**Product: motorised rotation stage for optics, supplied without its motor**

**Who needs it, and why**
- Optics laboratories turn polarisers, wave plates and samples in a beam, under computer control.
- Many already own steppers and drivers, so the buyer fits the motor.

**Performance**
- Clear aperture: 50.8 mm
- One full step of a 200-step motor: 0.01°
- Speed: 40°/s
- Output torque: 1 N m, from a stepper with 0.13 N m holding torque
- Payload: 10 kg lying flat, or 20 N sideways at the platform face
- Lost motion on reversal: under 0.01°
- Wobble: within 1 arcmin
- Eccentricity: within 0.02 mm
- Holds its angle with the power off
- Scale readable by eye to 1°
- One home signal a turn, as a dry contact for a 5 V, 5 mA input, on two loose leads

**Size and mass**
- Within 110 x 110 x 40 mm, without leads
- Under 0.75 kg

**Must fit**
- Optical table with M6 or 1/4-20 holes on a 25 mm grid, bolted from above
- Upright mounting: M6 and M4 thread pairs, 50 mm apart, in two side faces
- Load: four M6 and four M4 threads on a 60 mm circle
- Motor coupling: 4 mm bore, 12.7 mm outside
- Motor housing: four M3 threads in the front face, three in a row 10 mm apart and one 15.5 mm below an end one

**Environment**
- Indoors, 10 to 35 °C
- No bright surfaces around the beam, and no lubricant vapour on the optics
- Anything that stands out of the case takes a 50 N push

**Making it**
- 300 a year
- Made by a small precision machine shop that has no thread grinder

The designer's answer:

**What 0.01° a step asks for**

A 200-step motor needs 36,000 steps a turn, so the ratio is 180:1. At 40°/s the input runs at 1,200 rpm. The platform must also hold its angle unpowered.

A 12-tooth pinion of module 0.4 would need an 864 mm wheel. Two equal spur stages need a 64 mm wheel on a shaft 35 mm from the axis, which would cover over a third of the aperture, and they run backwards when the power goes off. A single-start worm on a 180-tooth wheel does it in one stage. With a pitch diameter of 8, its lead angle is atan(0.4/8) = 2.9°. With a friction coefficient of 0.08 on 20° flanks, the friction angle is atan(0.08/cos 20°) = 4.9°, so the worm locks.

**A wheel around a 50.8 mm hole**

Module 0.3 gives a 54 mm wheel, with only 1.6 mm between aperture and pitch circle. Module 0.5 gives 90 mm and puts the worm 49 mm out. With 11 mm beyond the worm's axis and a cavity radius of 46.5, just 3.5 mm of the 110 is left for the opposite wall. Module 0.4 gives a 72 mm wheel and a centre distance of 40.

At 1 N m the tooth force is 1,000/36 = 28 N, or 7 N per mm over the 4 mm face. The wheel is phosphor bronze. It is throated and hobbed by radial feed, so each tooth wraps the worm and bears along a line.

**A worm without a thread grinder**

Cutting the thread and then hardening it would leave distortion that we can't grind out. I use wear steel that comes at 450 HB. The journals are ground first, then the thread is cut running on the ground journal and lapped. It won't be as smooth or wear as long as a hardened, ground worm.

**Taking out the backlash**

At a 36 mm radius, 0.01° is 0.006 mm. Teeth that run out by 0.01 change the play by 0.01 × 2 tan 20° = 0.007, so a fixed centre distance loses. The worm has to be sprung into the wheel.

A carrier on a pivot pin would do that, but 0.01 of play in the pin lets the thrust shift the worm, which is 0.016° at the platform. The carrier therefore swings on a neck milled and sawn from the same aluminium, 0.8 thick and 13 high. The thrust stresses it by 28/(0.8 × 13) = 2.7 MPa.

The neck is 28 mm from the mesh and 50.5 from the spring. The spring's 9.3 N becomes 9.3 × 50.5/28 = 17 N at the mesh. In the worse direction 1 N m needs 14 N: 10 N of tooth separation, and 28 × 4/28 = 4 N from the offset thrust. That margin is thin, so an M5 screw adjusts the spring. An M3 stop leaves 0.2 at the tail, which lets the worm lift 0.1 out of a mesh 0.7 deep.

**Does the motor manage it?**

The load takes 28 × tan 7.8° × 4 = 15 N mm at the worm. The spring presses both flanks with about 25 N each, and 50 × 0.08 × 4 adds 16. The sum is about 30 N mm against 130 holding. A stepper gives less at 1,200 rpm, so speed and torque together need a test with the buyer's driver.

**Worm bearings that keep their preload**

Two shielded 684 bearings, 4 x 9 x 4, sit in one reamed bore. The 8.6 mm thread passes through it, so the worm goes in from the front. An M10 x 0.5 plug takes out the end play and then turns 15° more, which is 0.02. Over about 40 mm, aluminium outgrows steel by 0.48 µm/K. The preload is set at 20 °C, so at 35 °C that takes 0.007 of the 0.02.

**Keeping the platform from rocking**

An axial play of 0.02 over the 63.5 mm ball circle is already 1.1 arcmin. A second 9 mm bearing would raise the stage from 33 to 42 mm, over the limit. One four-point bearing, 55 x 72 x 9, bought preloaded, does both jobs. Its 8 kN rating is far above the 100 N payload. The sideways 20 N acts 25.5 mm above its centre, a tilt of 0.5 N m.

A ring nut clamps the inner ring to the hub. The payload pushes the outer ring down onto the retainer, so its six M2.5 screws carry the load. At 0.2 N m each clamps with roughly 400 N. The outer ring stands 0.2 out of its seat, so even a ring that is 0.15 narrow is clamped without a shim.

Hub, wheel and platform are clamped by eight M2.5 screws. The pilots have 0.02 of play, in which wheel and platform are trued to 0.01 by dial gauge. A dowel, pressed into the hub and loose in the other two, only clocks them.

**Three corners for the table, one for the motor**

Holes on a 50 mm square would lie 35 mm from the axis, under the Ø91 platform. On 75 mm they lie 53 mm out, and a key reaches them from above. Three corners are cut down to 15 mm feet for them. The fourth is an open pocket for the coupling, with 6.5 of radius free about the shaft; a 12.7 coupling clears the floor by 0.15.

**Home without adjustment**

A pin under the platform must work a microswitch whose plunger moves only 0.7. A rigid lever would need setting on every stage. A 0.25 mm leaf spring lies between them instead. The pin pushes it 1.4 aside and the leaf bows to take up the rest.

The switch sits on a holder in a window in the front face. A push on its hood goes through the shelf to a step in the window's floor. The two leads are tied to the holder's post, so a pull doesn't reach the solder, and a sleeve covers the terminal beside the hood. No cable crosses the turning joint.

**How 300 a year are made**

Body, carrier and switch holder are milled; hub, platform, nut and retainer are turned and then drilled or notched. All seven are 6061-T6, for mass, and black anodised. Scale and index line are engraved before that, and filled with matt white paint after it. The plug is turned from free-cutting steel, and the mesh spring is coiled from wire. The body's base and bearing seat are cut in one set-up, so the axis stands square to the table. The leaf is laser cut and bent. Bearings, switch, screws and pins are bought.

**Assembly and service**

1. Fit the bearing to the hub and lock the nut. Put this spindle in from below and add the retainer.
2. Build worm, bearings and plug into the carrier.
3. Lower the wheel and press in the dowel. True the wheel while the retaining compound sets, and grease the teeth.
4. Lower the carrier 1.2 out from the wheel, push it into the throat and screw down its ear.
5. Fit the leaf, then the platform with its pin. True the platform and tighten its screws.
6. Add the spring and its two screws, then the switch on its holder.

Regreasing means taking the platform off and truing it again.

**Check against the brief**

- **Aperture:** met, 50.8 through hub and platform.
- **Step:** met, 0.01°.
- **Speed, and torque at speed:** to be tested. The spring's 17 N at the mesh is only 3 N more than 1 N m needs.
- **Payload, flat and sideways:** met by calculation for a centred load, with 17 N on each retainer screw against roughly 400 N of clamping. The sideways 20 N adds at most 4 × 510/(6 × 79) = 4 N.
- **Lost motion:** to be tested. I estimate under 0.005° from the worm bearings.
- **Wobble and eccentricity:** to be tested on each stage.
- **Holding unpowered:** met by the lead angle; strong vibration is to be tested.
- **Scale:** met. The 360 ticks show single degrees, but with ticks alone the eye could only count the turn between two positions. Numerals 2.3 high are therefore engraved every 10° on the flat band inside the ticks, which adds machine time to each platform. All the engraving is filled with matt white paint, so that it shows on the black without a glint.
- **Home signal:** to be tested. A late switch that stands 0.45 too far off gets an estimated 1 N on its plunger, against the 0.75 N it needs. Switch scatter can move home by an estimated 0.75° either way, so the controller stores an offset. The switch is rated for 1 A, so its contact must also be proved at 5 V, 5 mA.
- **Size:** met, 97 x 95.1 x 33 over the switch hood.
- **Mass:** met, 0.65 kg.
- **Table, side, load and housing interfaces:** met. Three 6.6 holes lie 75 apart, M6 and M4 pairs 50 apart in two side faces, four M6 and four M4 on a 60 circle, and in front three M3 10 apart with a fourth 15.5 below an end one.
- **Coupling:** met, but with only 0.15 mm over the pocket's floor, so it must run true.
- **50 N push:** to be tested. The step sees only 5 MPa, but the hood's middle is 6.2 mm above it, which tips the holder with 50 × 6.2 = 310 N mm. The twist in its 0.8 mm plate must be worked out. So must the push on the sleeved terminal, which stands 2 mm out; if it can't take that, the hood must be widened over it.
- **Temperature:** preload to be tested at both ends. At 10 °C the worm bearings' 0.02 grows to 0.025, and the force from that must first be worked out against their static rating.
- **Bright surfaces:** met. The aluminium around the beam is black anodised. Bare stainless heads would still shine at the eight platform screws, though these are sunk 0.7 below the face, at the screw in the carrier's ear just outside the platform, and at the six retainer screws on the underside. All fifteen are bought blackened, at a slightly higher price.
- **Vapour:** to be tested. Teeth, pin and leaf get a low-vapour PFPE grease, but the bearings come with their own, so they must be ordered with a low-vapour grade too.
- **Volume and shop:** the shop's limit is met; no thread is ground. The volume isn't shown: 300 a year is about six a week, and the hours for each stage are still to be added up.

There are no rubbing seals, only narrow gaps. There is no slip clutch either, so the user must hold the platform while tightening load screws.

design.py (build123d, millimetres) builds the pieces and their assembly, and ends with product, the parts list, where each made piece names the folder of its shop programs. Its other words: bodies: what moves as one, the first standing still; joins: how the copies of a body hold; joints: a tree, each at 0 in the pose drawn; stops: copies that meet at the end of a range; couples: gears, screws, belts and cables; followers: pushed along until they touch; springs: their two ends; cables: drawn only; order: each copy with the way it comes from, and how far; show: about six seconds of the product at work; flexes: a piece that bends as the hinge; bends: pressed aside as the other moves; carries: the load of its use; yearly: how many are made in a year; spec: the ratings, loads, sizes and flows of such a product; tools: tool points with their payload. Part 1 of 2:

FILE: design.py
"""Worm-driven optical rotation stage, 50.8 mm aperture, 180:1, in the version that is sold without a motor."""

import math

from build123d import *


APERTURE = 50.8
POSE = 9
EDGE = 0.3  # edge breaks and lead-ins
PLAY = 0.02  # comes off the shaft of each pilot and running fit
GRIP = 0.005  # mean oversize of an m6 pin and of a k5 bearing seat
PITCH = {2: 0.4, 2.5: 0.45, 3: 0.5, 4: 0.7, 5: 0.8, 6: 1}
CLEARANCE = {2: 2.3, 2.5: 2.9, 4: 4.5}
DRILL_POINT = 140

# Body
HALF = 46
LEFT = -51
HEIGHT = 28
CORNER_R = 2
FOOT = 15
GRID = 75  # three holes for M6 or 1/4-20 screws, on the 25 mm grid of an optical table
MOUNT_D, MOUNT_SINK_D, MOUNT_SINK = 6.6, 11.5, 6
RECESS_R = 6.5
RECESS = GRID / 2 - RECESS_R
MOUNTS = [(GRID / 2, -GRID / 2), (GRID / 2, GRID / 2), (-GRID / 2, GRID / 2)]
SIDE_SPAN = 50  # M6 and M4 pairs in two faces, for mounting upright
SIDE_ROWS = {6: 20, 4: 10}
SIDE_THREAD = 7
HOUSING_HOLES = [(4.5, 23), (14.5, 23), (24.5, 23), (24.5, 7.5)]  # M3, for the motor housing
HOUSING_THREAD = 4.5
TOP_HOLE, TOP_HOLE_D = (41.5, -26), 3
TOP_HOLE_DEPTH = 3
WALL_X, WALL_TOP = -46, 27  # the outer wall of the drive pocket
COUPLING_X, COUPLING_TOP, COUPLING_R = -49, 26, 5  # the wall is undercut beside the input shaft; a coupling of up to 12.7 goes on
POCKET_R = 2.2
CAVITY_D, CAVITY_FLOOR = 75, 14
WINDOW_X, WINDOW_Z, WINDOW_W, WINDOW_H, WINDOW_R = -10.25, 21, 13.5, 10.4, 1.6
LEDGE_H = 1.2  # a step in the window's floor, behind the switch holder, takes a push on the hood

# Main bearing and its clamps
MAIN_BORE, MAIN_OD, MAIN_W, MAIN_Z = 55, 72, 9, 3
MAIN_BALL, MAIN_BALLS = 4.5, 26  # oversize balls preload it as it is sold, so the platform can't rock
MAIN_CONTACT, MAIN_ARCH = 30, 0.53  # contact angle, and radius of the races' gothic arches in ball diameters
MAIN_TOP = MAIN_Z + MAIN_W
OUTER_SHOULDER_D, INNER_SHOULDER_D = 68.5, 59.5
UNDERSIDE = 0.3  # all that is fitted from below stays this far above the base
RETAINER_D, RETAINER_BORE, RETAINER_RELIEF = 86.4, 61, 0.4
NIP = 0.2  # the outer ring stands this far out of its seat, so the retainer also clamps a ring that is 0.15 narrow
RETAINER_ROOM_D, RETAINER_ROOM = RETAINER_D + 0.1, MAIN_Z + NIP
RETAINER_PCD, RETAINER_SCREWS, RETAINER_THREAD = 79, 6, 6.5
SUNK_HEAD_D = 5.6  # ISO 10642 M2.5
NUT_THREAD, NUT_PITCH = 54, 0.75
NUT_NOTCH_D, NUT_NOTCH_PCD, NUT_NOTCHES = 3, 60.5, 4

# Worm and wheel
# The teeth, the cam pin and the shoe get a low-vapour PFPE grease with PTFE, NLGI 2 (friction 0.08); it is renewed with the platform off. The bearings come greased.
MODULE, TEETH, PRESSURE_ANGLE, BACKLASH = 0.4, 180, 20, 0.02
WORM_PD = 8  # a lead angle of 2.9 degrees locks itself, and the thread passes through its own bearings' bore
WHEEL_PD = MODULE * TEETH
LEAD = math.pi * MODULE
LEAD_ANGLE = math.degrees(math.atan(MODULE / WORM_PD))
WORM_X, WORM_Z = -(WHEEL_PD + WORM_PD) / 2, 21.5
HOB_D, THROAT_R = WORM_PD + 2.5 * MODULE, WORM_PD / 2 - MODULE  # the wheel's roots and tips are arcs about the worm's axis
TIP_ROOM = 0.2  # over the tips of both, so that the spring can follow 0.06 of wear on each flank
WORM_D, WORM_ROOT_D = HOB_D - 2 * TIP_ROOM, 2 * (THROAT_R - TIP_ROOM)
WORM_GAP = LEAD / 2 - (WORM_PD - WORM_ROOT_D) * math.tan(math.radians(PRESSURE_ANGLE))  # width of the groove at its root
WORM_L, WORM_SHANK_D, WORM_COLLAR_D = 13, 6, 5.4
WHEEL_D, WHEEL_FACE = 73.4, 4
WHEEL_Z = WORM_Z - WHEEL_FACE / 2
WHEEL_TOP = WHEEL_Z + WHEEL_FACE
SMALL_OD, SMALL_W, SMALL_EDGE = 9, 4, 0.15  # bearing 684
ABUTMENT_D, ABUTMENT_RELIEF = 8.2, 0.6  # the housing shoulder of a 684, which touches the outer ring alone
FRONT_SHOULDER, REAR_SHOULDER = -19.5, 12.5
REAR_SEAT = REAR_SHOULDER + SMALL_W
JOURNALS = [(FRONT_SHOULDER - SMALL_W, FRONT_SHOULDER), (REAR_SHOULDER, REAR_SEAT - EDGE)]
FLAT_L, FLAT_DEPTH = 6, 0.4  # for the coupling's set screw

# Input shaft and the plug about it
SHAFT_D, SHAFT_END = 4, -38
CENTRE_D = 1.6
PLUG_THREAD, PLUG_PITCH = 10, 0.5
PLUG_L, PLUG_THREAD_L, PLUG_NOSE_D, PLUG_RELIEF_D, PLUG_HOLE_D = 6.8, 4, 8.8, 7.4, 4.6
PLUG_DISH_D, PLUG_DISH = 7.6, 2.5
PLUG_SLOT_W, PLUG_SLOT, PLUG_TURN = 1.5, 1, -50
PLUG_NIP = 0.02  # preloads the worm's bearings, so that no end play opens when the carrier is warm

# Platform
TOP = 33
PLATFORM_D, LAND_D, BEVEL_D = 91, 74.5, 82
PLATFORM_Z, BAND_Z, RIM_Z = HEIGHT + 0.5, 32.5, 32.1
LOAD_PCD, LOAD_HOLES = 60, {6: 0, 4: 45}  # four M6 and four M4 for the load
LOAD_THREAD = 6
SCREW_PCD, SCREWS, SCREW_START = 62, 8, 22.5
SCREW_SINK_D, SCREW_SEAT = 5, 29.8
SCALE_ZERO, TICKS, TICK_DEPTH = 13.5, 360, 0.15
TICK_L = {10: 4.3, 5: 3.7, 1: 2.8}
NUMERAL_EVERY = 10  # on the flat band inside the ticks; ticks, numerals and index line are filled with matt white paint after anodising
DIGIT_W, DIGIT_H, DIGIT_PITCH = 1.1, 2, 1.8  # between the middles of the strokes, which are as wide as the ticks
STROKES = {"a": (0, 2), "b": (1, 1), "c": (1, -1), "d": (0, -2), "e": (-1, -1), "f": (-1, 1), "g": (0, 0)}  # their middles, in half widths and quarter heights
DIGITS = ["abcdef", "bc", "abdeg", "abcdg", "bcfg", "acdfg", "acdefg", "abc", "abcdefg", "abcdfg"]
SEAM_LOW, SEAM_HIGH = 13.8, 14.8  # hub and platform don't meet in the bore, so the screws clamp the wheel
SPIGOT_D, BOSS_D, STEP_D, STEP_Z = 54, 67, 73.2, 27
# Wheel and platform are trued to 0.01 by dial gauge within the play of their pilots: the wheel on its teeth, while retaining compound sets in its pilot,
# and the platform on its bore, before its screws are tightened.
PIN_D, DOWEL_SLIP_D = 2, 2.2  # the screws carry the torque; the dowel only clocks wheel and platform
DOWEL_ANGLE, DOWEL_Z, DOWEL_L = 33.75, 14.6, 12
DOWEL_ROOM = DOWEL_Z + DOWEL_L + 0.6 - WHEEL_TOP
CAM_R, CAM_ANGLE, CAM_Z, CAM_L = 34.8, 99, 24.4, 6  # closes the switch as the scale comes up to zero

# Hub
FLANGE_D, FLANGE_Z = 67.5, 12.6
COLLAR_D, COLLAR_TOP = 57, WHEEL_TOP - 0.5
HUB_RELIEF_D, HUB_RELIEF = 52.9, (2.9, 4.5)

# Worm carrier: its ear is screwed down, and the rest swings on a thin neck, which has no play
PIVOT = (-27.4, -41)
EAR_LEFT, EAR_RIGHT = -32.4, -22  # its right side seats on the pocket's wall
CARRIER_FRONT, LIP_Z = -30.5, 27.2
TAIL_RIGHT = -41.8
SWING_ROOM = 0.4
PIVOT_SINK_D, PIVOT_SEAT = 8, 23
PIVOT_THREAD = 9.5
NECK_T, NECK_SLIT, NECK_END = 0.8, 1, -25.5  # 6.6 N m a radian; 17 MPa from the whole swing, 3 from the worm's thrust
EAR_BACK, CARRIER_RIGHT = -32.5, EAR_LEFT + NECK_T
NECK = (EAR_LEFT + NECK_T / 2, (CARRIER_FRONT + NECK_END) / 2)
CARRIER_R, CARRIER_LEFT, HEEL_END = 37.2, -46.5, 25.6
BAY_L = 2 * REAR_SHOULDER  # the bore lies open to the wheel over this length
MESH_IN = 1.2  # the carrier is lowered this far out, and pushed into the wheel's throat
TAIL_LEFT, TAIL_Z = WALL_X + MESH_IN + 0.2, FOOT + EDGE  # the tail hangs clear of the floor
BELLY_ROOM = (CARRIER_FRONT - 1.5, REAR_SEAT + 2.5)
PLUG_TAP = 6  # the plug's thread stands 4.2 deep, and 4.45 with the narrowest bearings; the tap's lead takes 1
BORE_L, BORE_LEAD_IN = REAR_SEAT - CARRIER_FRONT - PLUG_L, (PLUG_THREAD - PLUG_PITCH - SMALL_OD) / 2  # one bore for both bearings
SPRING_Y, SPRING_Z, SPRING_FLOOR, SPRING_HOLE_D = 22.5, WORM_Z, -38.6, 4.2
SPRING_D, SPRING_WIRE, SPRING_COILS, SPRING_FREE = 4, 0.5, 7, 11.8  # 9.3 N, which is 17 N at the mesh
SPRING_L = SPRING_FLOOR - WALL_X  # each turn of the preload screw adds 1.7 N
STOP_Y, STOP_GAP, STOP_L = 27.5, 0.2, 6  # the worm can lift 0.1 out of a mesh that is 0.7 deep
INDEX_L = 5  # the line that the scale is read against

# Home switch and its holder; their origin is midway between the switch's holes, on its underside
SWITCH_AT = (WINDOW_X, -43, 18.4)
SWITCH_L, SWITCH_H, SWITCH_T, SWITCH_BELOW, SWITCH_PITCH = 12.8, 6.5, 5.8, 1.5, 6.5
SWITCH_HOLES = [(-SWITCH_PITCH / 2, 0), (SWITCH_PITCH / 2, 0)]
SWITCH_SCREW = 2  # it fills the switch's holes
PLUNGER_X, PLUNGER_D = -1.5, 1.6  # the switch lies on its other side, which brings its plunger nearer the wheel
PLUNGER_FREE, PLUNGER_TRAVEL = 5.9, 0.7  # it switches after 0.4, give or take 0.3, under 0.75 N at most
TERMINAL_PITCH, TERMINAL = 5.08, (0.5, 3.5, 1.2)
HOLDER_FACE = -HALF - SWITCH_AT[1]
HOLDER_T, HOLDER_THREAD = 0.8, 5
HOLDER_SCREWS = [(-8.65, 3.1), (-8.65, -2.4)]
EAR_X, EAR_Z = -10.85, (-4.6, 5.3)
HOOD_X, HOOD_Z, HOOD_FRONT = (-6.65, 4), (1.6, 7.1), -6.1
HOOD_WALL, HOLDER_R = 1, 1.6
POST_X, POST_BACK = 1.8, -2.1  # carries the hood's far end
SHELF_W, SHELF_T, SHELF_END = 10.5, 2.3, 2.5
LEDGE_DEPTH = SHELF_END - HOLDER_FACE + 0.05
LEAD_D = 0.9

# Shoe, a leaf spring between cam pin and plunger
# The pin pushes it 1.4 aside, further than the plunger can follow. The leaf's own bending takes up the rest, so nothing has to be set:
# with the switch 0.45 off either way, the plunger is pressed past its switching point, and the leaf takes no set.
SHOE_T, SHOE_R = 0.25, 1
SHOE_Y, SHOE_LOW, SHOE_TOP = -34.4, 24, 26.7  # the face that the pin runs on, between the wheel and the platform's step
SHOE_ROOT, SHOE_FOOT_W, SHOE_THREAD = 17, 4.5, 5.5
SHOE_FLOOR = SHOE_LOW - SHOE_R - SHOE_T
SHOE_RELIEF_R, SHOE_RISE = 1.25, (13.2, 14.5)  # a round relief parts the leaf from the foot's bend; outside the platform's step the upper edge rises to make up for it
SHOE_SCREW = (SHOE_ROOT + SHOE_FOOT_W / 2, -37.6)
SHOE_NOSE, SHOE_RAMP = -1, 20  # from here a ramp leads out to the pad
PAD_X, PAD_W, PAD_LOW = SWITCH_AT[0] - PLUNGER_X, 2.6, 20.2
PAD_Y = SWITCH_AT[1] + PLUNGER_FREE + 0.2
PAD_FOLD, PAD_LEAN = 23, 5  # the pad leans out to the plunger, so that the leaf, which twists under load, presses that before it meets the switch's case
SHOE_KNEE = SHOE_NOSE - (SHOE_Y - SHOE_T - PAD_Y) / math.tan(math.radians(SHOE_RAMP))
SHOE_ROOM = (-11.5, 23.2, -38.6)  # its pocket under the platform: both ends, and the outer side


def polar(radius, angle):
    return radius * math.cos(math.radians(angle)), radius * math.sin(math.radians(angle))


def point_length(d):
    return d / 2 / math.tan(math.radians(DRILL_POINT / 2))


def drill_depth(d, thread):
    """Depth of the tap drill's full diameter for a thread of that length."""
    return thread + 1.5 * PITCH[d] + 0.2


def outline(corners):
    """A polygon through (x, y) or (x, y, corner radius)."""
    with BuildSketch(mode=Mode.PRIVATE) as sketch:
        Polygon(*[corner[:2] for corner in corners], align=None)
        for x, y, radius in (corner for corner in corners if len(corner) == 3):
            fillet(sketch.vertices().sort_by_distance((x, y, 0))[0], radius)
    face = sketch.sketch.face()
    return face if face.normal_at().Z > 0 else -face


def half_section(profile):
    """The half section of a round piece, from (diameter, z) corners."""
    return Face(Wire.make_polygon([(d / 2, 0, z) for d, z in profile]))


def ring_profile(bore, outer, low, high, edge=EDGE):
    return [(bore + 2 * edge, low), (outer - 2 * edge, low), (outer, low + edge), (outer, high - edge),
            (outer - 2 * edge, high), (bore + 2 * edge, high), (bore, high - edge), (bore, low + edge)]


class SteppedHole(BasePartObject):
    """A hole with a lead-in, from (diameter, depth) steps; the last one may end in the drill's point."""

    def __init__(self, *steps, point=False, lead_in=EDGE):
        profile, above = [(0, 0), (steps[0][0] + 2 * lead_in, 0)], lead_in
        for d, depth in steps:
            profile += [(d, -above), (d, -depth)]
            above = depth
        profile.append((0, -above - point * point_length(steps[-1][0])))
        super().__init__(Solid.revolve(half_section(list(dict.fromkeys(profile))), 360, Axis.Z), mode=Mode.SUBTRACT)


class TappedHole(SteppedHole):
    def __init__(self, d, thread, lead_in=0.1):
        super().__init__((d, thread), (d - PITCH[d], drill_depth(d, thread)), point=True, lead_in=lead_in)


def facing(at, normal):
    return Location(Plane(origin=at, z_dir=normal))


def body_plan():
    return outline([(LEFT, -HALF, CORNER_R), (HALF, -HALF, CORNER_R), (HALF, HALF, CORNER_R), (LEFT, HALF, CORNER_R)])


def deck_plan():
    """The body above its three feet."""
    return outline([(LEFT, -HALF, CORNER_R), (RECESS, -HALF), (RECESS, -RECESS, RECESS_R), (HALF, -RECESS), (HALF, RECESS), (RECESS, RECESS, RECESS_R),
                    (RECESS, HALF), (-RECESS, HALF), (-RECESS, RECESS, RECESS_R), (LEFT, RECESS, CORNER_R)])


def carrier_room():
    """The pocket for the worm carrier, open at both ends."""
    heel, tail, end = CARRIER_RIGHT + SWING_ROOM, TAIL_RIGHT + SWING_ROOM, HEEL_END + SWING_ROOM
    return outline([(WALL_X, -HALF - 1), (EAR_RIGHT, -HALF - 1), (EAR_RIGHT, 0), (heel, 0), (heel, end, POCKET_R), (tail, end, POCKET_R), (tail, RECESS + 1), (WALL_X, RECESS + 1)])


def belly_room():
    left = CARRIER_LEFT - MESH_IN - SWING_ROOM
    return outline([(x, y, POCKET_R) for x, y in [(left, BELLY_ROOM[0]), (EAR_RIGHT, BELLY_ROOM[0]), (EAR_RIGHT, BELLY_ROOM[1]), (left, BELLY_ROOM[1])]])


def coupling_room():
    return outline([(COUPLING_X, -HALF - 1), (EAR_LEFT, -HALF - 1), (EAR_LEFT, CARRIER_FRONT), (COUPLING_X, CARRIER_FRONT, COUPLING_R)])


def shoe_room():
    """The shoe's foot nests in the round part, and its root lies against the inner side."""
    left, right, outer = SHOE_ROOM
    with BuildSketch(mode=Mode.PRIVATE) as room:
        add(outline([(x, y, HOLDER_R) for x, y in [(left, outer), (right, outer), (right, SHOE_Y), (left, SHOE_Y)]]))
        with Locations(SHOE_SCREW):
            Circle(SHOE_FOOT_W / 2 + 0.1)
    return room.sketch.face()


def make_body():
    with BuildPart() as body:
        extrude(body_plan(), amount=FOOT)
        chamfer(body.edges().group_by(Axis.Z)[0], EDGE)
        extrude(Pos(Z=FOOT) * deck_plan(), amount=HEIGHT - FOOT)
        chamfer(body.edges().group_by(Axis.Z)[-1], EDGE)
        with Locations((0, 0, HEIGHT)):
            SteppedHole((CAVITY_D, HEIGHT - CAVITY_FLOOR))
        extrude(Pos(Z=FOOT) * carrier_room(), amount=HEIGHT, mode=Mode.SUBTRACT)
        extrude(Pos(Z=CAVITY_FLOOR) * belly_room(), amount=HEIGHT, mode=Mode.SUBTRACT)
        extrude(Pos(Z=FOOT) * coupling_room(), amount=COUPLING_TOP - FOOT, mode=Mode.SUBTRACT)
        extrude(Pos(Z=SHOE_FLOOR) * shoe_room(), amount=HEIGHT, mode=Mode.SUBTRACT)
        with Locations((WALL_X, 0, WALL_TOP)):  # the outer wall passes under the carrier's lip
            Box(10, 2 * HALF, 2, align=(Align.MAX, Align.CENTER, Align.MIN), mode=Mode.SUBTRACT)
        with Locations(facing((0, 0, 0), (0, 0, -1))):
            SteppedHole((RETAINER_ROOM_D, RETAINER_ROOM), (OUTER_SHOULDER_D, CAVITY_FLOOR))
        with Locations(facing((0, 0, RETAINER_ROOM), (0, 0, -1))):
            SteppedHole((MAIN_OD, MAIN_TOP - RETAINER_ROOM))
        with Locations(*[facing((*polar(RETAINER_PCD / 2, 360 / RETAINER_SCREWS * k), RETAINER_ROOM), (0, 0, -1)) for k in range(RETAINER_SCREWS)]):
            TappedHole(2.5, RETAINER_THREAD)
        with Locations(*[(x, y, FOOT) for x, y in MOUNTS]):
            SteppedHole((MOUNT_SINK_D, MOUNT_SINK), (MOUNT_D, FOOT))
        with Locations((*TOP_HOLE, HEIGHT)):
            SteppedHole((TOP_HOLE_D, TOP_HOLE_DEPTH), point=True)
        with Locations((*PIVOT, FOOT)):
            TappedHole(4, PIVOT_THREAD)
        with Locations((*SHOE_SCREW, SHOE_FLOOR)):
            TappedHole(2, SHOE_THREAD)
        for d, z in SIDE_ROWS.items():
            for along in (-SIDE_SPAN / 2, SIDE_SPAN / 2):
                with Locations(facing((HALF, along, z), (1, 0, 0)), facing((along, HALF, z), (0, 1, 0))):
                    TappedHole(d, SIDE_THREAD)
        with Locations(*[facing((x, -HALF, z), (0, -1, 0)) for x, z in HOUSING_HOLES]):
            TappedHole(3, HOUSING_THREAD)
        with Locations(*[facing((SWITCH_AT[0] + x, -HALF, SWITCH_AT[2] + z), (0, -1, 0)) for x, z in HOLDER_SCREWS]):
            TappedHole(2, HOLDER_THREAD)
        for step, depth in ((0, LEDGE_DEPTH), (LEDGE_H, 15)):
            with BuildSketch(Plane.XZ.offset(HALF)):
                with Locations((WINDOW_X, WINDOW_Z + step / 2)):
                    RectangleRounded(WINDOW_W, WINDOW_H - step, WINDOW_R)
            extrude(amount=-depth, mode=Mode.SUBTRACT)
        for d, y in ((5, SPRING_Y), (3, STOP_Y)):  # preload screw and stop screw
            with Locations(facing((LEFT, y, SPRING_Z), (-1, 0, 0))):
                SteppedHole((d, WALL_X - LEFT + 0.5), lead_in=0.1)
    return body.part


def platform_profile():
    spigot = SPIGOT_D - PLAY
    return [(APERTURE + 2 * EDGE, SEAM_HIGH), (spigot - 2 * EDGE, SEAM_HIGH), (spigot, SEAM_HIGH + EDGE), (spigot, WHEEL_TOP), (BOSS_D, WHEEL_TOP),
            (BOSS_D, STEP_Z), (STEP_D, STEP_Z), (STEP_D, PLATFORM_Z), (PLATFORM_D - 2 * EDGE, PLATFORM_Z), (PLATFORM_D, PLATFORM_Z + EDGE), (PLATFORM_D, RIM_Z),
            (BEVEL_D, BAND_Z), (LAND_D, BAND_Z), (LAND_D, TOP), (APERTURE + 2 * EDGE, TOP), (APERTURE, TOP - EDGE), (APERTURE, SEAM_HIGH + EDGE)]


def tick_length(k):
    return next(length for every, length in TICK_L.items() if k % every == 0)


def bevel_z(radius):
    return BAND_Z + (RIM_Z - BAND_Z) * (2 * radius - BEVEL_D) / (PLATFORM_D - BEVEL_D)


def groove(start, end):
    """What a 90 degree engraving point takes out between two places of its tip, in the plane y = 0."""
    rise = 2 * TICK_DEPTH
    ends = [Wire.make_polygon([(x, 0, z), (x + lean, rise, z + rise), (x + lean, -rise, z + rise)]) for (x, z), lean in ((start, -rise), (end, rise))]
    return Solid.make_loft(ends, ruled=True)


def tick(length):
    return groove(*[(r, bevel_z(r) - TICK_DEPTH) for r in (PLATFORM_D / 2 - length + TICK_DEPTH, PLATFORM_D / 2 + EDGE)])


def digit(strokes):
    """What the engraving point takes out for one digit, drawn with square ends and a flat bottom."""
    wide = 2 * TICK_DEPTH
    with BuildPart() as cut:
        with BuildSketch():
            for x, y in [STROKES[stroke] for stroke in strokes]:
                with Locations((x * DIGIT_W / 2, y * DIGIT_H / 4)):
                    Rectangle(wide if x else DIGIT_W + wide, DIGIT_H / 2 + wide if x else wide)
        extrude(amount=wide)
    return cut.part.solid()


def numeral(k, digits):
    """The digits of one number, with their tops toward the axis, so that it reads upright from the index line."""
    place = Rot(Z=SCALE_ZERO - 360 / TICKS * k) * Pos((LAND_D + BEVEL_D) / 4, 0, BAND_Z - TICK_DEPTH) * Rot(Z=90)
    first = (1 - len(str(k))) / 2
    return [place * Pos((first + n) * DIGIT_PITCH, 0, 0) * digits[int(figure)] for n, figure in enumerate(str(k))]


def make_platform():
    digits = [digit(strokes) for strokes in DIGITS]
    with BuildPart() as platform:
        revolve(half_section(platform_profile()), Axis.Z)
        with Locations((0, 0, TOP)):
            for d, start in LOAD_HOLES.items():
                with PolarLocations(LOAD_PCD / 2, 4, start):
                    TappedHole(d, LOAD_THREAD)
            with PolarLocations(SCREW_PCD / 2, SCREWS, SCREW_START):
                SteppedHole((SCREW_SINK_D, TOP - SCREW_SEAT), (CLEARANCE[2.5], TOP - WHEEL_TOP), lead_in=0.15)
        with Locations(facing((*polar(SCREW_PCD / 2, DOWEL_ANGLE), WHEEL_TOP), (0, 0, -1))):
            SteppedHole((DOWEL_SLIP_D, DOWEL_ROOM), point=True, lead_in=0.15)
        with Locations(facing((*polar(CAM_R, CAM_ANGLE), STEP_Z), (0, 0, -1))):
            SteppedHole((PIN_D, CAM_Z + CAM_L - STEP_Z), (PIN_D - 0.1, CAM_Z + CAM_L - STEP_Z + 0.6), point=True, lead_in=0.15)
        ticks = {length: tick(length) for length in TICK_L.values()}
        add([Rot(Z=SCALE_ZERO - 360 / TICKS * k) * ticks[tick_length(k)] for k in range(TICKS)], mode=Mode.SUBTRACT)
        add([cut for k in range(0, TICKS, NUMERAL_EVERY) for cut in numeral(k, digits)], mode=Mode.SUBTRACT)
    return platform.part


def hub_profile():
    collar = COLLAR_D - PLAY
    return [(APERTURE + 2 * EDGE, UNDERSIDE), (NUT_THREAD - 1, UNDERSIDE), (NUT_THREAD, UNDERSIDE + 0.5), (NUT_THREAD, HUB_RELIEF[0]),
            (HUB_RELIEF_D, HUB_RELIEF[0]), (HUB_RELIEF_D, HUB_RELIEF[1]), (MAIN_BORE - 2 * EDGE, HUB_RELIEF[1]), (MAIN_BORE, HUB_RELIEF[1] + EDGE), (MAIN_BORE, MAIN_TOP),
            (INNER_SHOULDER_D, MAIN_TOP), (INNER_SHOULDER_D, FLANGE_Z), (FLANGE_D, FLANGE_Z), (FLANGE_D, WHEEL_Z), (collar, WHEEL_Z),
            (collar, COLLAR_TOP - EDGE), (collar - 2 * EDGE, COLLAR_TOP), (SPIGOT_D + 2 * EDGE, COLLAR_TOP), (SPIGOT_D, COLLAR_TOP - EDGE), (SPIGOT_D, SEAM_LOW),
            (APERTURE + 2 * EDGE, SEAM_LOW), (APERTURE, SEAM_LOW - EDGE), (APERTURE, UNDERSIDE + EDGE)]


def make_hub():
    with BuildPart() as hub:
        revolve(half_section(hub_profile()), Axis.Z)
        with Locations((0, 0, WHEEL_Z)):
            with PolarLocations(SCREW_PCD / 2, SCREWS, SCREW_START):
                SteppedHole((2.5, WHEEL_Z - FLANGE_Z), lead_in=0.1)
            with PolarLocations(SCREW_PCD / 2, 1, DOWEL_ANGLE):
                SteppedHole((PIN_D, WHEEL_Z - DOWEL_Z), (PIN_D - 0.1, WHEEL_Z - DOWEL_Z + 0.6), point=True, lead_in=0.15)
    return hub.part


def gap_section(height):
    """The gap that a hob of the worm's own shape generates on +x, at this height above the worm's axis."""
    rake, rise = math.tan(math.radians(PRESSURE_ANGLE)), LEAD / (2 * math.pi)

    def flank(radius, side):
        inward = math.sqrt(radius ** 2 - height ** 2)
        along = side * ((LEAD / 2 + BACKLASH) / 2 - (radius - WORM_PD / 2) * rake) + rise * math.atan2(height, inward)
        slope = -side * rake * inward / radius - rise * height / radius ** 2
        x, y = -WORM_X - inward, (WORM_PD / 2 - inward) / slope  # where this point of the hob cuts: its normal meets the pitch point
        return (*polar(math.hypot(x, y), math.degrees(math.atan2(y, x) - (y - along) / (WHEEL_PD / 2))), height)

    left, right = [[flank(radius, side) for radius in (HOB_D / 2, WORM_PD / 2, WORM_ROOT_D / 2)] for side in (-1, 1)]
    return Wire([Edge.make_three_point_arc(*left), Edge.make_line(left[-1], right[-1]), Edge.make_three_point_arc(*right[::-1]), Edge.make_line(right[0], left[0])])


def make_worm_wheel():
    """Throated, and hobbed by radial feed, so that each tooth wraps the worm and bears along a line."""
    gap = Solid.make_loft([gap_section(k / 2 * (WHEEL_FACE / 2 + 0.1)) for k in range(-2, 3)])
    with BuildPart() as wheel:
        revolve(half_section([(COLLAR_D + 1, 0), (WHEEL_D, 0), (WHEEL_D, WHEEL_FACE), (COLLAR_D + 2 * EDGE, WHEEL_FACE), (COLLAR_D, WHEEL_FACE - EDGE), (COLLAR_D, 0.5)]), Axis.Z)
        with Locations((0, 0, WHEEL_FACE / 2)):
            Torus(-WORM_X, THROAT_R, mode=Mode.SUBTRACT)
            with PolarLocations(0, TEETH, 180 / TEETH):
                add(gap, mode=Mode.SUBTRACT)
        with Locations((0, 0, WHEEL_FACE)):
            with PolarLocations(SCREW_PCD / 2, SCREWS, SCREW_START):
                SteppedHole((CLEARANCE[2.5], WHEEL_FACE), lead_in=0.15)
            with PolarLocations(SCREW_PCD / 2, 1, DOWEL_ANGLE):
                SteppedHole((DOWEL_SLIP_D, WHEEL_FACE), lead_in=0.15)
    return wheel.part


def make_ring_nut():
    """Clamps the main bearing's inner ring, and is locked with compound."""
    with BuildPart() as nut:
        revolve(half_section(ring_profile(NUT_THREAD, INNER_SHOULDER_D, 0, MAIN_Z - UNDERSIDE, 0.1)), Axis.Z)
        with PolarLocations(NUT_NOTCH_PCD / 2, NUT_NOTCHES):  # for a pin spanner
            Hole(NUT_NOTCH_D / 2)
    return nut.part


def make_retainer():
    """Bears on the outer ring alone; its screws are tightened crosswise to 0.2 N m."""
    thick = MAIN_Z - UNDERSIDE
    with BuildPart() as retainer:
        revolve(half_section(ring_profile(RETAINER_BORE, RETAINER_D, 0, thick)), Axis.Z)
        with Locations((0, 0, thick)):  # stands clear of the balls and the inner ring, as a dust shield
            SteppedHole((OUTER_SHOULDER_D, RETAINER_RELIEF), lead_in=0)
        with Locations(Rot(X=180)), PolarLocations(RETAINER_PCD / 2, RETAINER_SCREWS):
            CounterSinkHole(CLEARANCE[2.5] / 2, SUNK_HEAD_D / 2, thick, 90)
    return retainer.part


def carrier_plan():
    with BuildSketch(mode=Mode.PRIVATE) as plan:
        add(outline([(EAR_LEFT, -HALF, 0.5), (EAR_RIGHT, -HALF, 0.5), (EAR_RIGHT, EAR_BACK, 0.5), (CARRIER_RIGHT, EAR_BACK, POCKET_R), (CARRIER_RIGHT, HEEL_END, POCKET_R),
                     (TAIL_RIGHT, HEEL_END, POCKET_R), (TAIL_RIGHT, RECESS), (TAIL_LEFT, RECESS), (TAIL_LEFT, REAR_SEAT + TAIL_LEFT - CARRIER_LEFT, POCKET_R),
                     (CARRIER_LEFT, REAR_SEAT, 1), (CARRIER_LEFT, CARRIER_FRONT, 0.8), (EAR_LEFT, CARRIER_FRONT)]))
        Circle(CARRIER_R, mode=Mode.SUBTRACT)
        RectangleRounded(2 * CARRIER_R, BAY_L, POCKET_R, mode=Mode.SUBTRACT)
    return plan.sketch.face()


def lip_plan():
    return outline([(LEFT, CARRIER_FRONT), (WORM_X - 3, CARRIER_FRONT), (WORM_X - 3, RECESS), (LEFT, RECESS, CORNER_R)])


def index_line():
    return (LEFT - EDGE, HEIGHT - TICK_DEPTH), (LEFT + INDEX_L, HEIGHT - TICK_DEPTH)


def make_worm_carrier():
    with BuildPart() as carrier:
        extrude(Pos(Z=FOOT) * carrier_plan(), amount=HEIGHT - FOOT)
        extrude(Pos(Z=LIP_Z) * lip_plan(), amount=HEIGHT - LIP_Z)
        with Locations((WORM_X, REAR_SEAT, TAIL_Z)):
            Box(HALF, HALF, 1, align=(Align.CENTER, Align.MIN, Align.MAX), mode=Mode.SUBTRACT)
        with Locations((EAR_LEFT, CARRIER_FRONT, FOOT)):  # this slit frees the neck
            Box(NECK_SLIT, NECK_END - CARRIER_FRONT, HEIGHT, align=(Align.MAX, Align.MIN, Align.MIN), mode=Mode.SUBTRACT)
        with Locations((*PIVOT, HEIGHT)):
            SteppedHole((PIVOT_SINK_D, HEIGHT - PIVOT_SEAT), (CLEARANCE[4], HEIGHT - FOOT), lead_in=0.15)
        with Locations(facing((WORM_X, CARRIER_FRONT, WORM_Z), (0, -1, 0))):
            SteppedHole((PLUG_THREAD, PLUG_TAP), (PLUG_THREAD - PLUG_PITCH, PLUG_L))
            with Locations((0, 0, -PLUG_L)):
                SteppedHole((SMALL_OD, BORE_L), (ABUTMENT_D, BORE_L + ABUTMENT_RELIEF), lead_in=BORE_LEAD_IN)
        with Locations(facing((TAIL_LEFT, SPRING_Y, SPRING_Z), (-1, 0, 0))):
            SteppedHole((SPRING_HOLE_D, SPRING_FLOOR - TAIL_LEFT), point=True)
        add(groove(*index_line()), mode=Mode.SUBTRACT)
    return carrier.part


def worm_profile():
    taper, run_in = (WORM_SHANK_D - WORM_COLLAR_D) / 2, 0.6
    centre = CENTRE_D / 2 / math.tan(math.radians(30))
    return [(0, SHAFT_END + centre), (CENTRE_D, SHAFT_END), (SHAFT_D - 2 * EDGE, SHAFT_END), (SHAFT_D, SHAFT_END + EDGE), (SHAFT_D, FRONT_SHOULDER),
            (WORM_COLLAR_D, FRONT_SHOULDER), (WORM_COLLAR_D, FRONT_SHOULDER + 0.5), (WORM_SHANK_D, FRONT_SHOULDER + 0.5 + taper), (WORM_SHANK_D, -WORM_L / 2),
            (WORM_ROOT_D - 0.4, -WORM_L / 2), (WORM_D, -WORM_L / 2 + run_in), (WORM_D, WORM_L / 2 - run_in), (WORM_ROOT_D - 0.4, WORM_L / 2),
            (WORM_SHANK_D, WORM_L / 2), (WORM_SHANK_D, REAR_SHOULDER - 0.5 - taper), (WORM_COLLAR_D, REAR_SHOULDER - 0.5), (WORM_COLLAR_D, REAR_SHOULDER),
            (SHAFT_D, REAR_SHOULDER), (SHAFT_D, REAR_SEAT - EDGE), (SHAFT_D - 2 * EDGE, REAR_SEAT), (CENTRE_D, REAR_SEAT), (0, REAR_SEAT - centre)]


def make_worm():
    """One start, right hand, in one piece with the input shaft; a crest lies on +x at z = 0.
    For want of a thread grinder the thread is cut last, running on the ground journal, in bar that comes at 45 HRC, and is then lapped"""
    outside = WORM_D + 0.2
    mouth = WORM_GAP + (outside - WORM_ROOT_D) * math.tan(math.radians(PRESSURE_ANGLE))
    section = half_section([(WORM_ROOT_D, -WORM_GAP / 2), (outside, -mouth / 2), (outside, mouth / 2), (WORM_ROOT_D, WORM_GAP / 2)])
    one_turn = Solid.sweep(section, Edge.make_helix(LEAD, LEAD, WORM_PD / 2), is_frenet=True)
    turns = math.ceil(WORM_L / 2 / LEAD) + 1
    with BuildPart() as worm:
        revolve(half_section(worm_profile()), Axis.Z)
        for low, high in JOURNALS:
            revolve(half_section([(CENTRE_D, low), (SHAFT_D + GRIP, low), (SHAFT_D + GRIP, high), (CENTRE_D, high)]), Axis.Z)
        for k in range(-turns, turns):
            add(Pos(Z=(k - 0.25) * LEAD) * Rot(Z=90) * one_turn, mode=Mode.SUBTRACT)
        with Locations((0, SHAFT_D / 2 - FLAT_DEPTH, SHAFT_END)):
            Box(SHAFT_D, 1, FLAT_L, align=(Align.CENTER, Align.MIN, Align.MIN), mode=Mode.SUBTRACT)
    return worm.part


def plug_profile():
    return [(PLUG_DISH_D, 0), (PLUG_THREAD - 2 * EDGE, 0), (PLUG_THREAD, EDGE), (PLUG_THREAD, PLUG_THREAD_L), (PLUG_NOSE_D, PLUG_THREAD_L + 2 * EDGE), (PLUG_NOSE_D, PLUG_L),
            (PLUG_RELIEF_D, PLUG_L), (PLUG_RELIEF_D, PLUG_L - 0.5), (PLUG_HOLE_D, PLUG_L - 0.5), (PLUG_HOLE_D, PLUG_DISH), (PLUG_DISH_D, PLUG_DISH)]


def make_worm_plug():
    """Bears on the front bearing's outer ring; it is turned in until the worm has no end play, then 15 degrees further for its nip, and locked with compound."""
    with BuildPart() as plug:
        revolve(half_section(plug_profile()), Axis.Z)
        Box(2 * PLUG_THREAD, PLUG_SLOT_W, 2 * PLUG_SLOT, mode=Mode.SUBTRACT)
    return plug.part


def make_mesh_spring():
    with BuildPart() as spring:
        with BuildSketch():
            Circle(SPRING_D / 2)
            Circle(SPRING_D / 2 - SPRING_WIRE, mode=Mode.SUBTRACT)
        extrude(amount=SPRING_L)
    return spring.part


def holder_plate():
    """The holder's plate as seen from the front: the ear for two screws, the foot of the hood, and the bar that carries the shelf."""
    return outline([(EAR_X, EAR_Z[0], 1), (HOOD_X[0] - 1, EAR_Z[0], 1), (HOOD_X[0] + HOOD_WALL, -SHELF_T, HOLDER_R), (SHELF_W / 2, -SHELF_T), (SHELF_W / 2, 0),
                    (HOOD_X[1], 1.2), (HOOD_X[1], HOOD_Z[1]), (HOOD_X[0], HOOD_Z[1]), (HOOD_X[0], EAR_Z[1], HOLDER_R), (EAR_X, EAR_Z[1], 1)])


def holder_back():
    """What stands behind the plate: the edge of the shelf, and the post on it."""
    return outline([(-SHELF_W / 2, -SHELF_T), (SHELF_W / 2, -SHELF_T), (SHELF_W / 2, 0), (HOOD_X[1], 1.2), (HOOD_X[1], HOOD_Z[1]), (POST_X, HOOD_Z[1]),
                    (POST_X, 0, HOLDER_R), (-SHELF_W / 2, 0)])


def hood_room():
    left, top = HOOD_X[0] + HOOD_WALL, HOOD_Z[1] - HOLDER_T
    return outline([(x, z, HOLDER_R) for x, z in [(left, 0), (POST_X, 0), (POST_X, top), (left, top)]])


def make_switch_holder():
    face = Plane.XZ.offset(-HOLDER_FACE)
    with BuildPart() as holder:
        extrude(face * holder_plate(), amount=HOLDER_T)
        with BuildSketch(face):  # the hood over the terminals
            with Locations((HOOD_X[0], HOOD_Z[0])):
                Rectangle(HOOD_X[1] - HOOD_X[0], HOOD_Z[1] - HOOD_Z[0], align=Align.MIN)
        extrude(amount=HOLDER_FACE - HOOD_FRONT)
        extrude(face * hood_room(), amount=HOLDER_FACE - HOOD_FRONT - HOLDER_T, mode=Mode.SUBTRACT)
        extrude(face * holder_back(), amount=HOLDER_FACE - POST_BACK)
        with Locations((0, HOLDER_FACE, 0)):
            Box(SHELF_W, SHELF_END - HOLDER_FACE, SHELF_T, align=(Align.CENTER, Align.MIN, Align.MAX))
        with Locations(*SWITCH_HOLES):
            Hole(SWITCH_SCREW / 2)
        with Locations(*[facing((x, HOLDER_FACE, z), (0, 1, 0)) for x, z in HOLDER_SCREWS]):
            Hole(CLEARANCE[2] / 2, HOLDER_T)
    return holder.part


def shoe_plan():
    """The leaf from above: along the face that the pin runs on from root to pad, and back along the other."""
    heel, toe, outer, lag = SHOE_ROOT + SHOE_FOOT_W, PAD_X - PAD_W / 2, SHOE_R + SHOE_T, SHOE_T * math.tan(math.radians(SHOE_RAMP / 2))
    return outline([(heel, SHOE_Y), (SHOE_NOSE, SHOE_Y, outer), (SHOE_KNEE, PAD_Y + SHOE_T, SHOE_R), (toe, PAD_Y + SHOE_T),
                    (toe, PAD_Y), (SHOE_KNEE + lag, PAD_Y, outer), (SHOE_NOSE + lag, SHOE_Y - SHOE_T, SHOE_R), (heel, SHOE_Y - SHOE_T)])


def pad_section():
    """The pad from the side: down the face toward the plunger, and back up the other."""
    (out, down), (back, lower) = polar(PAD_FOLD - PAD_LOW, -90 - PAD_LEAN), polar(SHOE_T, -PAD_LEAN)
    lag = SHOE_T * math.tan(math.radians(PAD_LEAN / 2))
    return outline([(PAD_Y, SHOE_LOW), (PAD_Y, PAD_FOLD, SHOE_R), (PAD_Y + out, PAD_FOLD + down), (PAD_Y + out + back, PAD_FOLD + down + lower),
                    (PAD_Y + SHOE_T, PAD_FOLD - lag, SHOE_R + SHOE_T), (PAD_Y + SHOE_T, SHOE_LOW)])


def shoe_root():
    """The leaf's straight part from the front, before the relief is cut."""
    heel, (low, high) = SHOE_ROOT + SHOE_FOOT_W, SHOE_RISE
    return outline([(heel, SHOE_LOW), (heel, HEIGHT), (high, HEIGHT, SHOE_RELIEF_R), (low, SHOE_TOP, SHOE_RELIEF_R), (0, SHOE_TOP), (0, SHOE_LOW)])


def make_switch_shoe():
    """Its foot is screwed to the body, the cam pin runs along its face, and its pad reaches down to the plunger."""
    outer = SHOE_R + SHOE_T
    with BuildPart() as shoe:
        extrude(Pos(Z=SHOE_LOW) * shoe_plan(), amount=SHOE_TOP - SHOE_LOW)
        extrude(Plane.YZ.offset(PAD_X - PAD_W / 2) * pad_section(), amount=PAD_W)
        extrude(Plane.XZ.offset(-SHOE_Y) * shoe_root(), amount=SHOE_T)
        with BuildSketch(Plane.XZ.offset(-SHOE_Y)):
            with Locations((SHOE_ROOT - SHOE_RELIEF_R, SHOE_LOW)):
                Circle(SHOE_RELIEF_R)
        extrude(amount=SHOE_T, mode=Mode.SUBTRACT)
        with BuildSketch(Plane.YZ.offset(SHOE_ROOT)):
            with Locations((SHOE_Y - outer, SHOE_LOW)):
                Circle(outer)
                Circle(SHOE_R, mode=Mode.SUBTRACT)
                Rectangle(outer, outer, align=(Align.MIN, Align.MAX), mode=Mode.INTERSECT)
        extrude(amount=SHOE_FOOT_W)
        with BuildSketch(Plane.XY.offset(SHOE_FLOOR)):
            with Locations(SHOE_SCREW):
                Circle(SHOE_FOOT_W / 2)
                Rectangle(SHOE_FOOT_W, SHOE_FOOT_W, align=(Align.CENTER, Align.MAX), mode=Mode.INTERSECT)
                Rectangle(SHOE_FOOT_W, SHOE_Y - outer - SHOE_SCREW[1], align=(Align.CENTER, Align.MIN))
                Circle(CLEARANCE[2] / 2, mode=Mode.SUBTRACT)
        extrude(amount=SHOE_T)
    return shoe.part


# Bought parts

def make_main_ring(bore, outer, side):
    """The race is a gothic arch, which touches each ball at two points."""
    circle, offset = (MAIN_BORE + MAIN_OD) / 4, (MAIN_ARCH - 0.5) * MAIN_BALL
    across, up = polar(offset, MAIN_CONTACT)
    with BuildPart() as ring:
        revolve(half_section(ring_profile(bore, outer, 0, MAIN_W)), Axis.Z)
        with BuildSketch(Plane.XZ):
            for way, mode in ((1, Mode.ADD), (-1, Mode.INTERSECT)):
                with Locations((circle - side * across, MAIN_W / 2 + way * up)):
                    Circle(MAIN_ARCH * MAIN_BALL, mode=mode)
        revolve(axis=Axis.Z, mode=Mode.SUBTRACT)
    return ring.part


def make_main_outer_ring():
    return make_main_ring((MAIN_BORE + MAIN_OD) / 2 + 0.6 * MAIN_BALL, MAIN_OD, 1)


def make_main_inner_ring():
    return make_main_ring(MAIN_BORE, (MAIN_BORE + MAIN_OD) / 2 - 0.6 * MAIN_BALL, -1)


def make_main_balls():
    circle = (MAIN_BORE + MAIN_OD) / 4
    with BuildPart() as balls:
        with BuildSketch(Plane.XZ):  # the cage
            with Locations((circle, MAIN_W / 2 + 0.2 * MAIN_BALL)):
                Rectangle(0.35 * MAIN_BALL, 0.8 * MAIN_BALL)
        revolve(axis=Axis.Z)
        with Locations((0, 0, MAIN_W / 2)), PolarLocations(circle, MAIN_BALLS):
            Sphere(MAIN_BALL / 2)
    return balls.part


def make_worm_bearing_outer_ring():
    with BuildPart() as ring:
        revolve(half_section(ring_profile(5.9, SMALL_OD, 0, SMALL_W, SMALL_EDGE)), Axis.Z)
    return ring.part


def make_worm_bearing_inner_ring():
    with BuildPart() as ring:
        revolve(half_section(ring_profile(SHAFT_D, 5.6, 0, SMALL_W, SMALL_EDGE)), Axis.Z)
    return ring.part


def shank(d, length):
    lead_in = 0.12 * d
    return [(d, lead_in - length), (d - 2 * lead_in, -length), (0, -length)]


def make_screw(profile, key, socket):
    top = profile[0][1]
    with BuildPart() as screw:
        revolve(half_section(profile), Axis.Z)
        with BuildSketch(Plane.XY.offset(top)):
            RegularPolygon(key / 2, 6, major_radius=False)
        extrude(amount=-socket, mode=Mode.SUBTRACT)
    return screw.part


def make_cap_screw(d, length):
    head, key = {2: (3.8, 1.5), 2.5: (4.5, 2), 4: (7, 3)}[d]
    return make_screw([(0, d), (0.9 * head, d), (head, 0.9 * d), (head, 0), (d, 0), *shank(d, length)], key, 0.55 * d)


def make_countersunk_screw(d, length):
    return make_screw([(0, 0), (SUNK_HEAD_D, 0), (d, (d - SUNK_HEAD_D) / 2), *shank(d, length)], 1.5, 1.1)


def make_set_screw(d, length):
    return make_screw([(0, 0), (d, 0), *shank(d, length)], d / 2, 0.39 * length)


def make_pan_screw(d, length):
    with BuildPart() as screw:
        revolve(half_section([(0, 0.8 * d), (2 * d, 0.8 * d), (2 * d, 0), (d, 0), *shank(d, length)]), Axis.Z)
        fillet(screw.edges().group_by(Axis.Z)[-1], 0.4 * d)
        with Locations((0, 0, 0.8 * d)):
            Box(d, 0.25 * d, d, mode=Mode.SUBTRACT)
            Box(0.25 * d, d, d, mode=Mode.SUBTRACT)
    return screw.part


def make_pin(length):
    with BuildPart() as pin:
        Cylinder((PIN_D + GRIP) / 2, length, align=(Align.CENTER, Align.CENTER, Align.MIN))
        chamfer(pin.edges().filter_by(GeomType.CIRCLE), 0.2)
    return pin.part


def make_switch_case():
    top = SWITCH_H - SWITCH_BELOW
    with BuildPart() as case:
        with Locations((0, top - SWITCH_H / 2, SWITCH_T / 2)):
            Box(SWITCH_L, SWITCH_H, SWITCH_T)
        chamfer(case.edges().filter_by(Axis.Z), 0.4)
        with Locations(*SWITCH_HOLES):
            Hole(SWITCH_SCREW / 2)
        with Locations(facing((PLUNGER_X, top - 1, SWITCH_T / 2), (0, 1, 0))):
            Cylinder(PLUNGER_D / 2 + 0.05, 2.4, mode=Mode.SUBTRACT)
        with BuildSketch(Plane.XY.offset(SWITCH_T - 1.2)):  # joint of case and cover
            with Locations((0, top - SWITCH_H / 2)):
                Rectangle(SWITCH_L, SWITCH_H)
                Rectangle(SWITCH_L - 0.4, SWITCH_H - 0.4, mode=Mode.SUBTRACT)
        extrude(amount=0.15, mode=Mode.SUBTRACT)
    return case.part


def make_switch_plunger():
    foot = SWITCH_H - SWITCH_BELOW - 1.2
    with BuildPart() as plunger:
        with Locations(facing((PLUNGER_X, (PLUNGER_FREE + foot) / 2, SWITCH_T / 2), (0, 1, 0))):
            Cylinder(PLUNGER_D / 2, PLUNGER_FREE - foot)
        fillet(plunger.edges().group_by(Axis.Y)[-1], PLUNGER_D / 5)
    return plunger.part


def make_switch_terminals():
    with BuildPart() as terminals:
        with Locations((0, -SWITCH_BELOW - TERMINAL[1] / 2, SWITCH_T / 2)), GridLocations(TERMINAL_PITCH, 0, 3, 1):
            Box(*TERMINAL)
    return terminals.part


def along_worm(y, turn=0):
    return Location((WORM_X, y, WORM_Z), (-90, 0, turn))


def on_switch(x, y, z):
    return [SWITCH_AT[0] + x, SWITCH_AT[1] + y, SWITCH_AT[2] + z]

if __name__ == "__main__":
    turned, switch = Rot(Z=POSE), Location(SWITCH_AT)
    turned_over = switch * Pos(Z=SWITCH_T) * Rot(Y=180)
    platform_screw, retainer_screw, holder_screw, switch_screw = make_cap_screw(2.5, 16), make_countersunk_screw(2.5, 8), make_cap_screw(2, 5), make_pan_screw(SWITCH_SCREW, 8)
    outer_ring, inner_ring = make_worm_bearing_outer_ring(), make_worm_bearing_inner_ring()
    worm_bearings = [along_worm(FRONT_SHOULDER - SMALL_W), along_worm(REAR_SHOULDER)]
    assembly = Compound(children=[
        Location() * make_body(),  # Body-1
        Pos(Z=MAIN_Z) * make_main_outer_ring(),  # Main bearing outer ring-1
        Pos(Z=MAIN_Z) * make_main_balls(),  # Main bearing balls-1
        Pos(Z=MAIN_Z) * make_main_inner_ring(),  # Main bearing inner ring-1
        Pos(Z=UNDERSIDE) * make_retainer(),  # Retainer-1
        *[Pos(Z=UNDERSIDE) * place * Rot(X=180) * retainer_screw for place in PolarLocations(RETAINER_PCD / 2, RETAINER_SCREWS)],  # Retainer screw
        turned * make_hub(),  # Hub-1
        Pos(Z=UNDERSIDE) * make_ring_nut(),  # Ring nut-1
        turned * Pos(Z=WHEEL_Z) * make_worm_wheel(),  # Worm wheel-1
        turned * Pos(*polar(SCREW_PCD / 2, DOWEL_ANGLE), DOWEL_Z) * make_pin(DOWEL_L),  # Dowel-1
        turned * make_platform(),  # Platform-1
        turned * Pos(*polar(CAM_R, CAM_ANGLE), CAM_Z) * make_pin(CAM_L),  # Cam pin-1
        *[turned * Pos(Z=SCREW_SEAT) * place * platform_screw for place in PolarLocations(SCREW_PCD / 2, SCREWS, SCREW_START)],  # Platform screw
        Location() * make_worm_carrier(),  # Worm carrier-1
        along_worm(0) * make_worm(),  # Worm-1
        *[place * outer_ring for place in worm_bearings],  # Worm bearing outer ring
        *[place * inner_ring for place in worm_bearings],  # Worm bearing inner ring
        along_worm(FRONT_SHOULDER - SMALL_W - PLUG_L + PLUG_NIP, PLUG_TURN) * make_worm_plug(),  # Worm plug-1
        Pos(*PIVOT, PIVOT_SEAT) * make_cap_screw(4, 16),  # Pivot screw-1
        facing((SPRING_FLOOR, SPRING_Y, SPRING_Z), (-1, 0, 0)) * make_mesh_spring(),  # Mesh spring-1
        facing((LEFT, SPRING_Y, SPRING_Z), (-1, 0, 0)) * make_set_screw(5, 5),  # Preload screw-1
        facing((TAIL_LEFT - STOP_GAP - STOP_L, STOP_Y, SPRING_Z), (-1, 0, 0)) * make_set_screw(3, STOP_L),  # Stop screw-1
        switch * make_switch_holder(),  # Switch holder-1
        turned_over * make_switch_case(),  # Home switch-1
        turned_over * make_switch_plunger(),  # Home switch plunger-1
        turned_over * make_switch_terminals(),  # Home switch terminals-1
        Location() * make_switch_shoe(),  # Switch shoe-1
        Pos(*SHOE_SCREW, SHOE_FLOOR + SHOE_T) * holder_screw,  # Shoe screw-1
        *[switch * Pos(x, y, SWITCH_T) * switch_screw for x, y in SWITCH_HOLES],  # Switch screw
        *[switch * facing((x, HOLDER_FACE - HOLDER_T, z), (0, -1, 0)) * holder_screw for x, z in HOLDER_SCREWS],  # Holder screw
    ])


def copies(name, count):
    return [f"{name}-{k + 1}" for k in range(count)]


def made(name, material, finish, **more):
    return {name: {"folder": name.lower().replace(" ", "_"), "material": material, "finish": finish, **more}}


def put(names, way, travel, **more):
    return {"put": [names] if isinstance(names, str) else names, "from": way, "travel": travel, **more}


def wire(points, d=LEAD_D, finish="#ecd0d0 plastic"):
    """A lead through these points, at each one headed from the last toward the next."""
    ways = [(Vector(points[min(k + 1, len(points) - 1)]) - Vector(points[max(k - 1, 0)])).normalized() for k in range(len(points))]
    return {"d": d, "finish": finish, "through": [["frame", list(point), [round(v, 3) for v in way]] for point, way in zip(points, ways)]}


ALLOY, BLACK = "aluminium 6061-T6", "#2c2b30 anodised aluminium"
MAIN_BEARING = "thin section bearing 55 x 72 x 9, four-point, preloaded 5 to 10 um, class P5, 8 kN"
SWITCH = "subminiature microswitch 12.8 x 6.5 x 5.8, 1 A 125 V, PCB"
SWITCH_PARTS = ["Home switch-1", "Home switch plunger-1", "Home switch terminals-1"]
UP, DOWN, FRONT, OUTWARD = [0, 0, 1], [0, 0, -1], [0, -1, 0], [-1, 0, 0]
HOME = -180 - POSE - SCALE_ZERO  # the scale's zero stands at the index line; turning anticlockwise, the switch closes here and stays closed for 14 degrees
LIFT = math.degrees(STOP_GAP / (STOP_Y - NECK[1]))
CLOSE = math.degrees(BACKLASH / 2 / math.tan(math.radians(PRESSURE_ANGLE)) / -NECK[1])
COMMON_LEAD = [on_switch(TERMINAL_PITCH, -4.6, 2.5), on_switch(4.9, -5.1, 1), on_switch(3.4, -4.6, 0), (-8.6, -49, 18.2), (-9.8, -51.2, 17.4), (-12.5, -52.5, 16), (-18, -52.5, 14.5),
               (-24, -53, 15.7), (-28.2, -53, 18.1), (-29.2, -53, 21), (-26.6, -52.5, 23.8), (-22.9, -52, 24.6), (-17.4, -52, 23.4), (-12, -52, 22.3), (-7.4, -52, 22.6),
               (-3.6, -54.5, 24), (-5.5, -57.3, 25.6), (-11, -57, 26.8), (-16.5, -57, 27.8), (-21.5, -56.5, 27.5), (-27, -56, 26)]
OPEN_LEAD = [on_switch(0, -4.2, 2.4), on_switch(1.1, -4.3, 1.1), on_switch(3.4, -4.6, 0.95), (-4.9, -50, 19.8), (-7, -52.5, 19.8), (-11.5, -52.5, 17.7), (-18, -52.5, 16), (-24, -52.5, 17.2),
             (-27.5, -52.5, 19.3), (-27.5, -52.5, 22), (-23.5, -52.3, 23.4), (-17.4, -52, 22.3), (-12, -52, 21.2), (-7.8, -52, 21.4),
             (-4, -54.5, 22.8), (-6, -57.3, 24.3), (-11, -57, 25.6), (-17, -57, 26.7), (-22, -56.5, 26.3), (-26.5, -56, 25)]
SLEEVE = [on_switch(TERMINAL_PITCH, y, SWITCH_T / 2) for y in (-SWITCH_BELOW - 0.2, -SWITCH_BELOW - TERMINAL[1] - 0.1)]
TIE = [on_switch(*point) for point in [(3.2, -1.7, 1.2), (1.7, -1.9, 1.3), (1.6, -3.7, 1.4), (2.4, -5.1, 1.3), (3.4, -5.2, 0), (4.6, -4.2, 0), (4.9, -2, 0.7), (3.4, -1.7, 1.1)]]

product = {
    "name": "Worm-driven optical rotation stage, 50.8 mm aperture, without motor",
    "yearly": 300,
    "pieces": {
        **made("Body", ALLOY, BLACK),
        **made("Platform", ALLOY, BLACK),
        **made("Hub", ALLOY, BLACK, threads=[{"male": True, "d": NUT_THREAD, "pitch": NUT_PITCH, "from": [0, 0, UNDERSIDE + 0.5], "to": [0, 0, HUB_RELIEF[0]]}]),
        **made("Ring nut", ALLOY, BLACK, threads=[{"male": False, "d": NUT_THREAD, "pitch": NUT_PITCH, "from": [0, 0, 0], "to": [0, 0, MAIN_Z - UNDERSIDE]}]),
        **made("Retainer", ALLOY, BLACK),
        **made("Worm wheel", "phosphor bronze", "bronze"),
        **made("Worm", "wear steel 450 HB", "ground steel"),
        **made("Worm carrier", ALLOY, BLACK, threads=[{"male": False, "d": PLUG_THREAD, "pitch": PLUG_PITCH, "from": [WORM_X, CARRIER_FRONT, WORM_Z], "to": [WORM_X, CARRIER_FRONT + PLUG_TAP, WORM_Z]}]),
        **made("Worm plug", "free-cutting steel 11SMnPb30", "blackened steel", threads=[{"male": True, "d": PLUG_THREAD, "pitch": PLUG_PITCH, "from": [0, 0, 0], "to": [0, 0, PLUG_THREAD_L]}]),
        **made("Mesh spring", "spring steel", "steel"),
        **made("Switch holder", ALLOY, BLACK),
        **made("Switch shoe", "stainless spring steel 301", "stainless steel", flexible=True),
        "Main bearing outer ring": {"bought": MAIN_BEARING, "material": "bearing steel", "finish": "ground steel", "grams": 39},
        "Main bearing inner ring": {"bought": MAIN_BEARING, "material": "bearing steel", "finish": "ground steel", "grams": 33},
        "Main bearing balls": {"bought": MAIN_BEARING, "material": "steel balls in a brass cage", "finish": "brass", "grams": 11},
        "Worm bearing outer ring": {"bought": "BEARING 684"},
        "Worm bearing inner ring": {"bought": "BEARING 684"},
        "Home switch": {"bought": SWITCH, "material": "pbt", "finish": "black plastic", "grams": 0.45},
        "Home switch plunger": {"bought": SWITCH, "material": "pbt", "finish": "red plastic", "grams": 0.01},
        "Home switch terminals": {"bought": SWITCH, "material": "brass", "finish": "silver-plated", "grams": 0.066},
        # Every screw is locked with compound; the preload and stop screws take a grade that lets them be set again.
        # Those in sight around the beam are bought blackened.
        **{name: {"bought": size, "finish": "blackened steel" if name in ("Platform screw", "Pivot screw", "Retainer screw") else "stainless steel"} for name, size in {
            "Platform screw": "ISO4762 M2.5x16", "Pivot screw": "ISO4762 M4x16", "Holder screw": "ISO4762 M2x5", "Shoe screw": "ISO4762 M2x5",
            "Retainer screw": "ISO10642 M2.5x8", "Switch screw": f"ISO7045 M{SWITCH_SCREW}x8", "Preload screw": "ISO4026 M5x5", "Stop screw": f"ISO4026 M3x{STOP_L}",
            "Dowel": f"ISO2338 {PIN_D}x{DOWEL_L}", "Cam pin": f"ISO2338 {PIN_D}x{CAM_L}"}.items()},
    },
    "bodies": {
        "frame": ["Body-1"],
        "carrier": ["Worm carrier-1", "Worm plug-1", *copies("Worm bearing outer ring", 2)],
        "worm": ["Worm-1", *copies("Worm bearing inner ring", 2)],
        "rotor": ["Platform-1", "Hub-1", "Worm wheel-1", "Ring nut-1", "Dowel-1", "Cam pin-1", "Main bearing inner ring-1", "Main bearing balls-1", *copies("Platform screw", SCREWS)],
        "lever": ["Switch shoe-1"],
        "plunger": ["Home switch plunger-1"],
    },
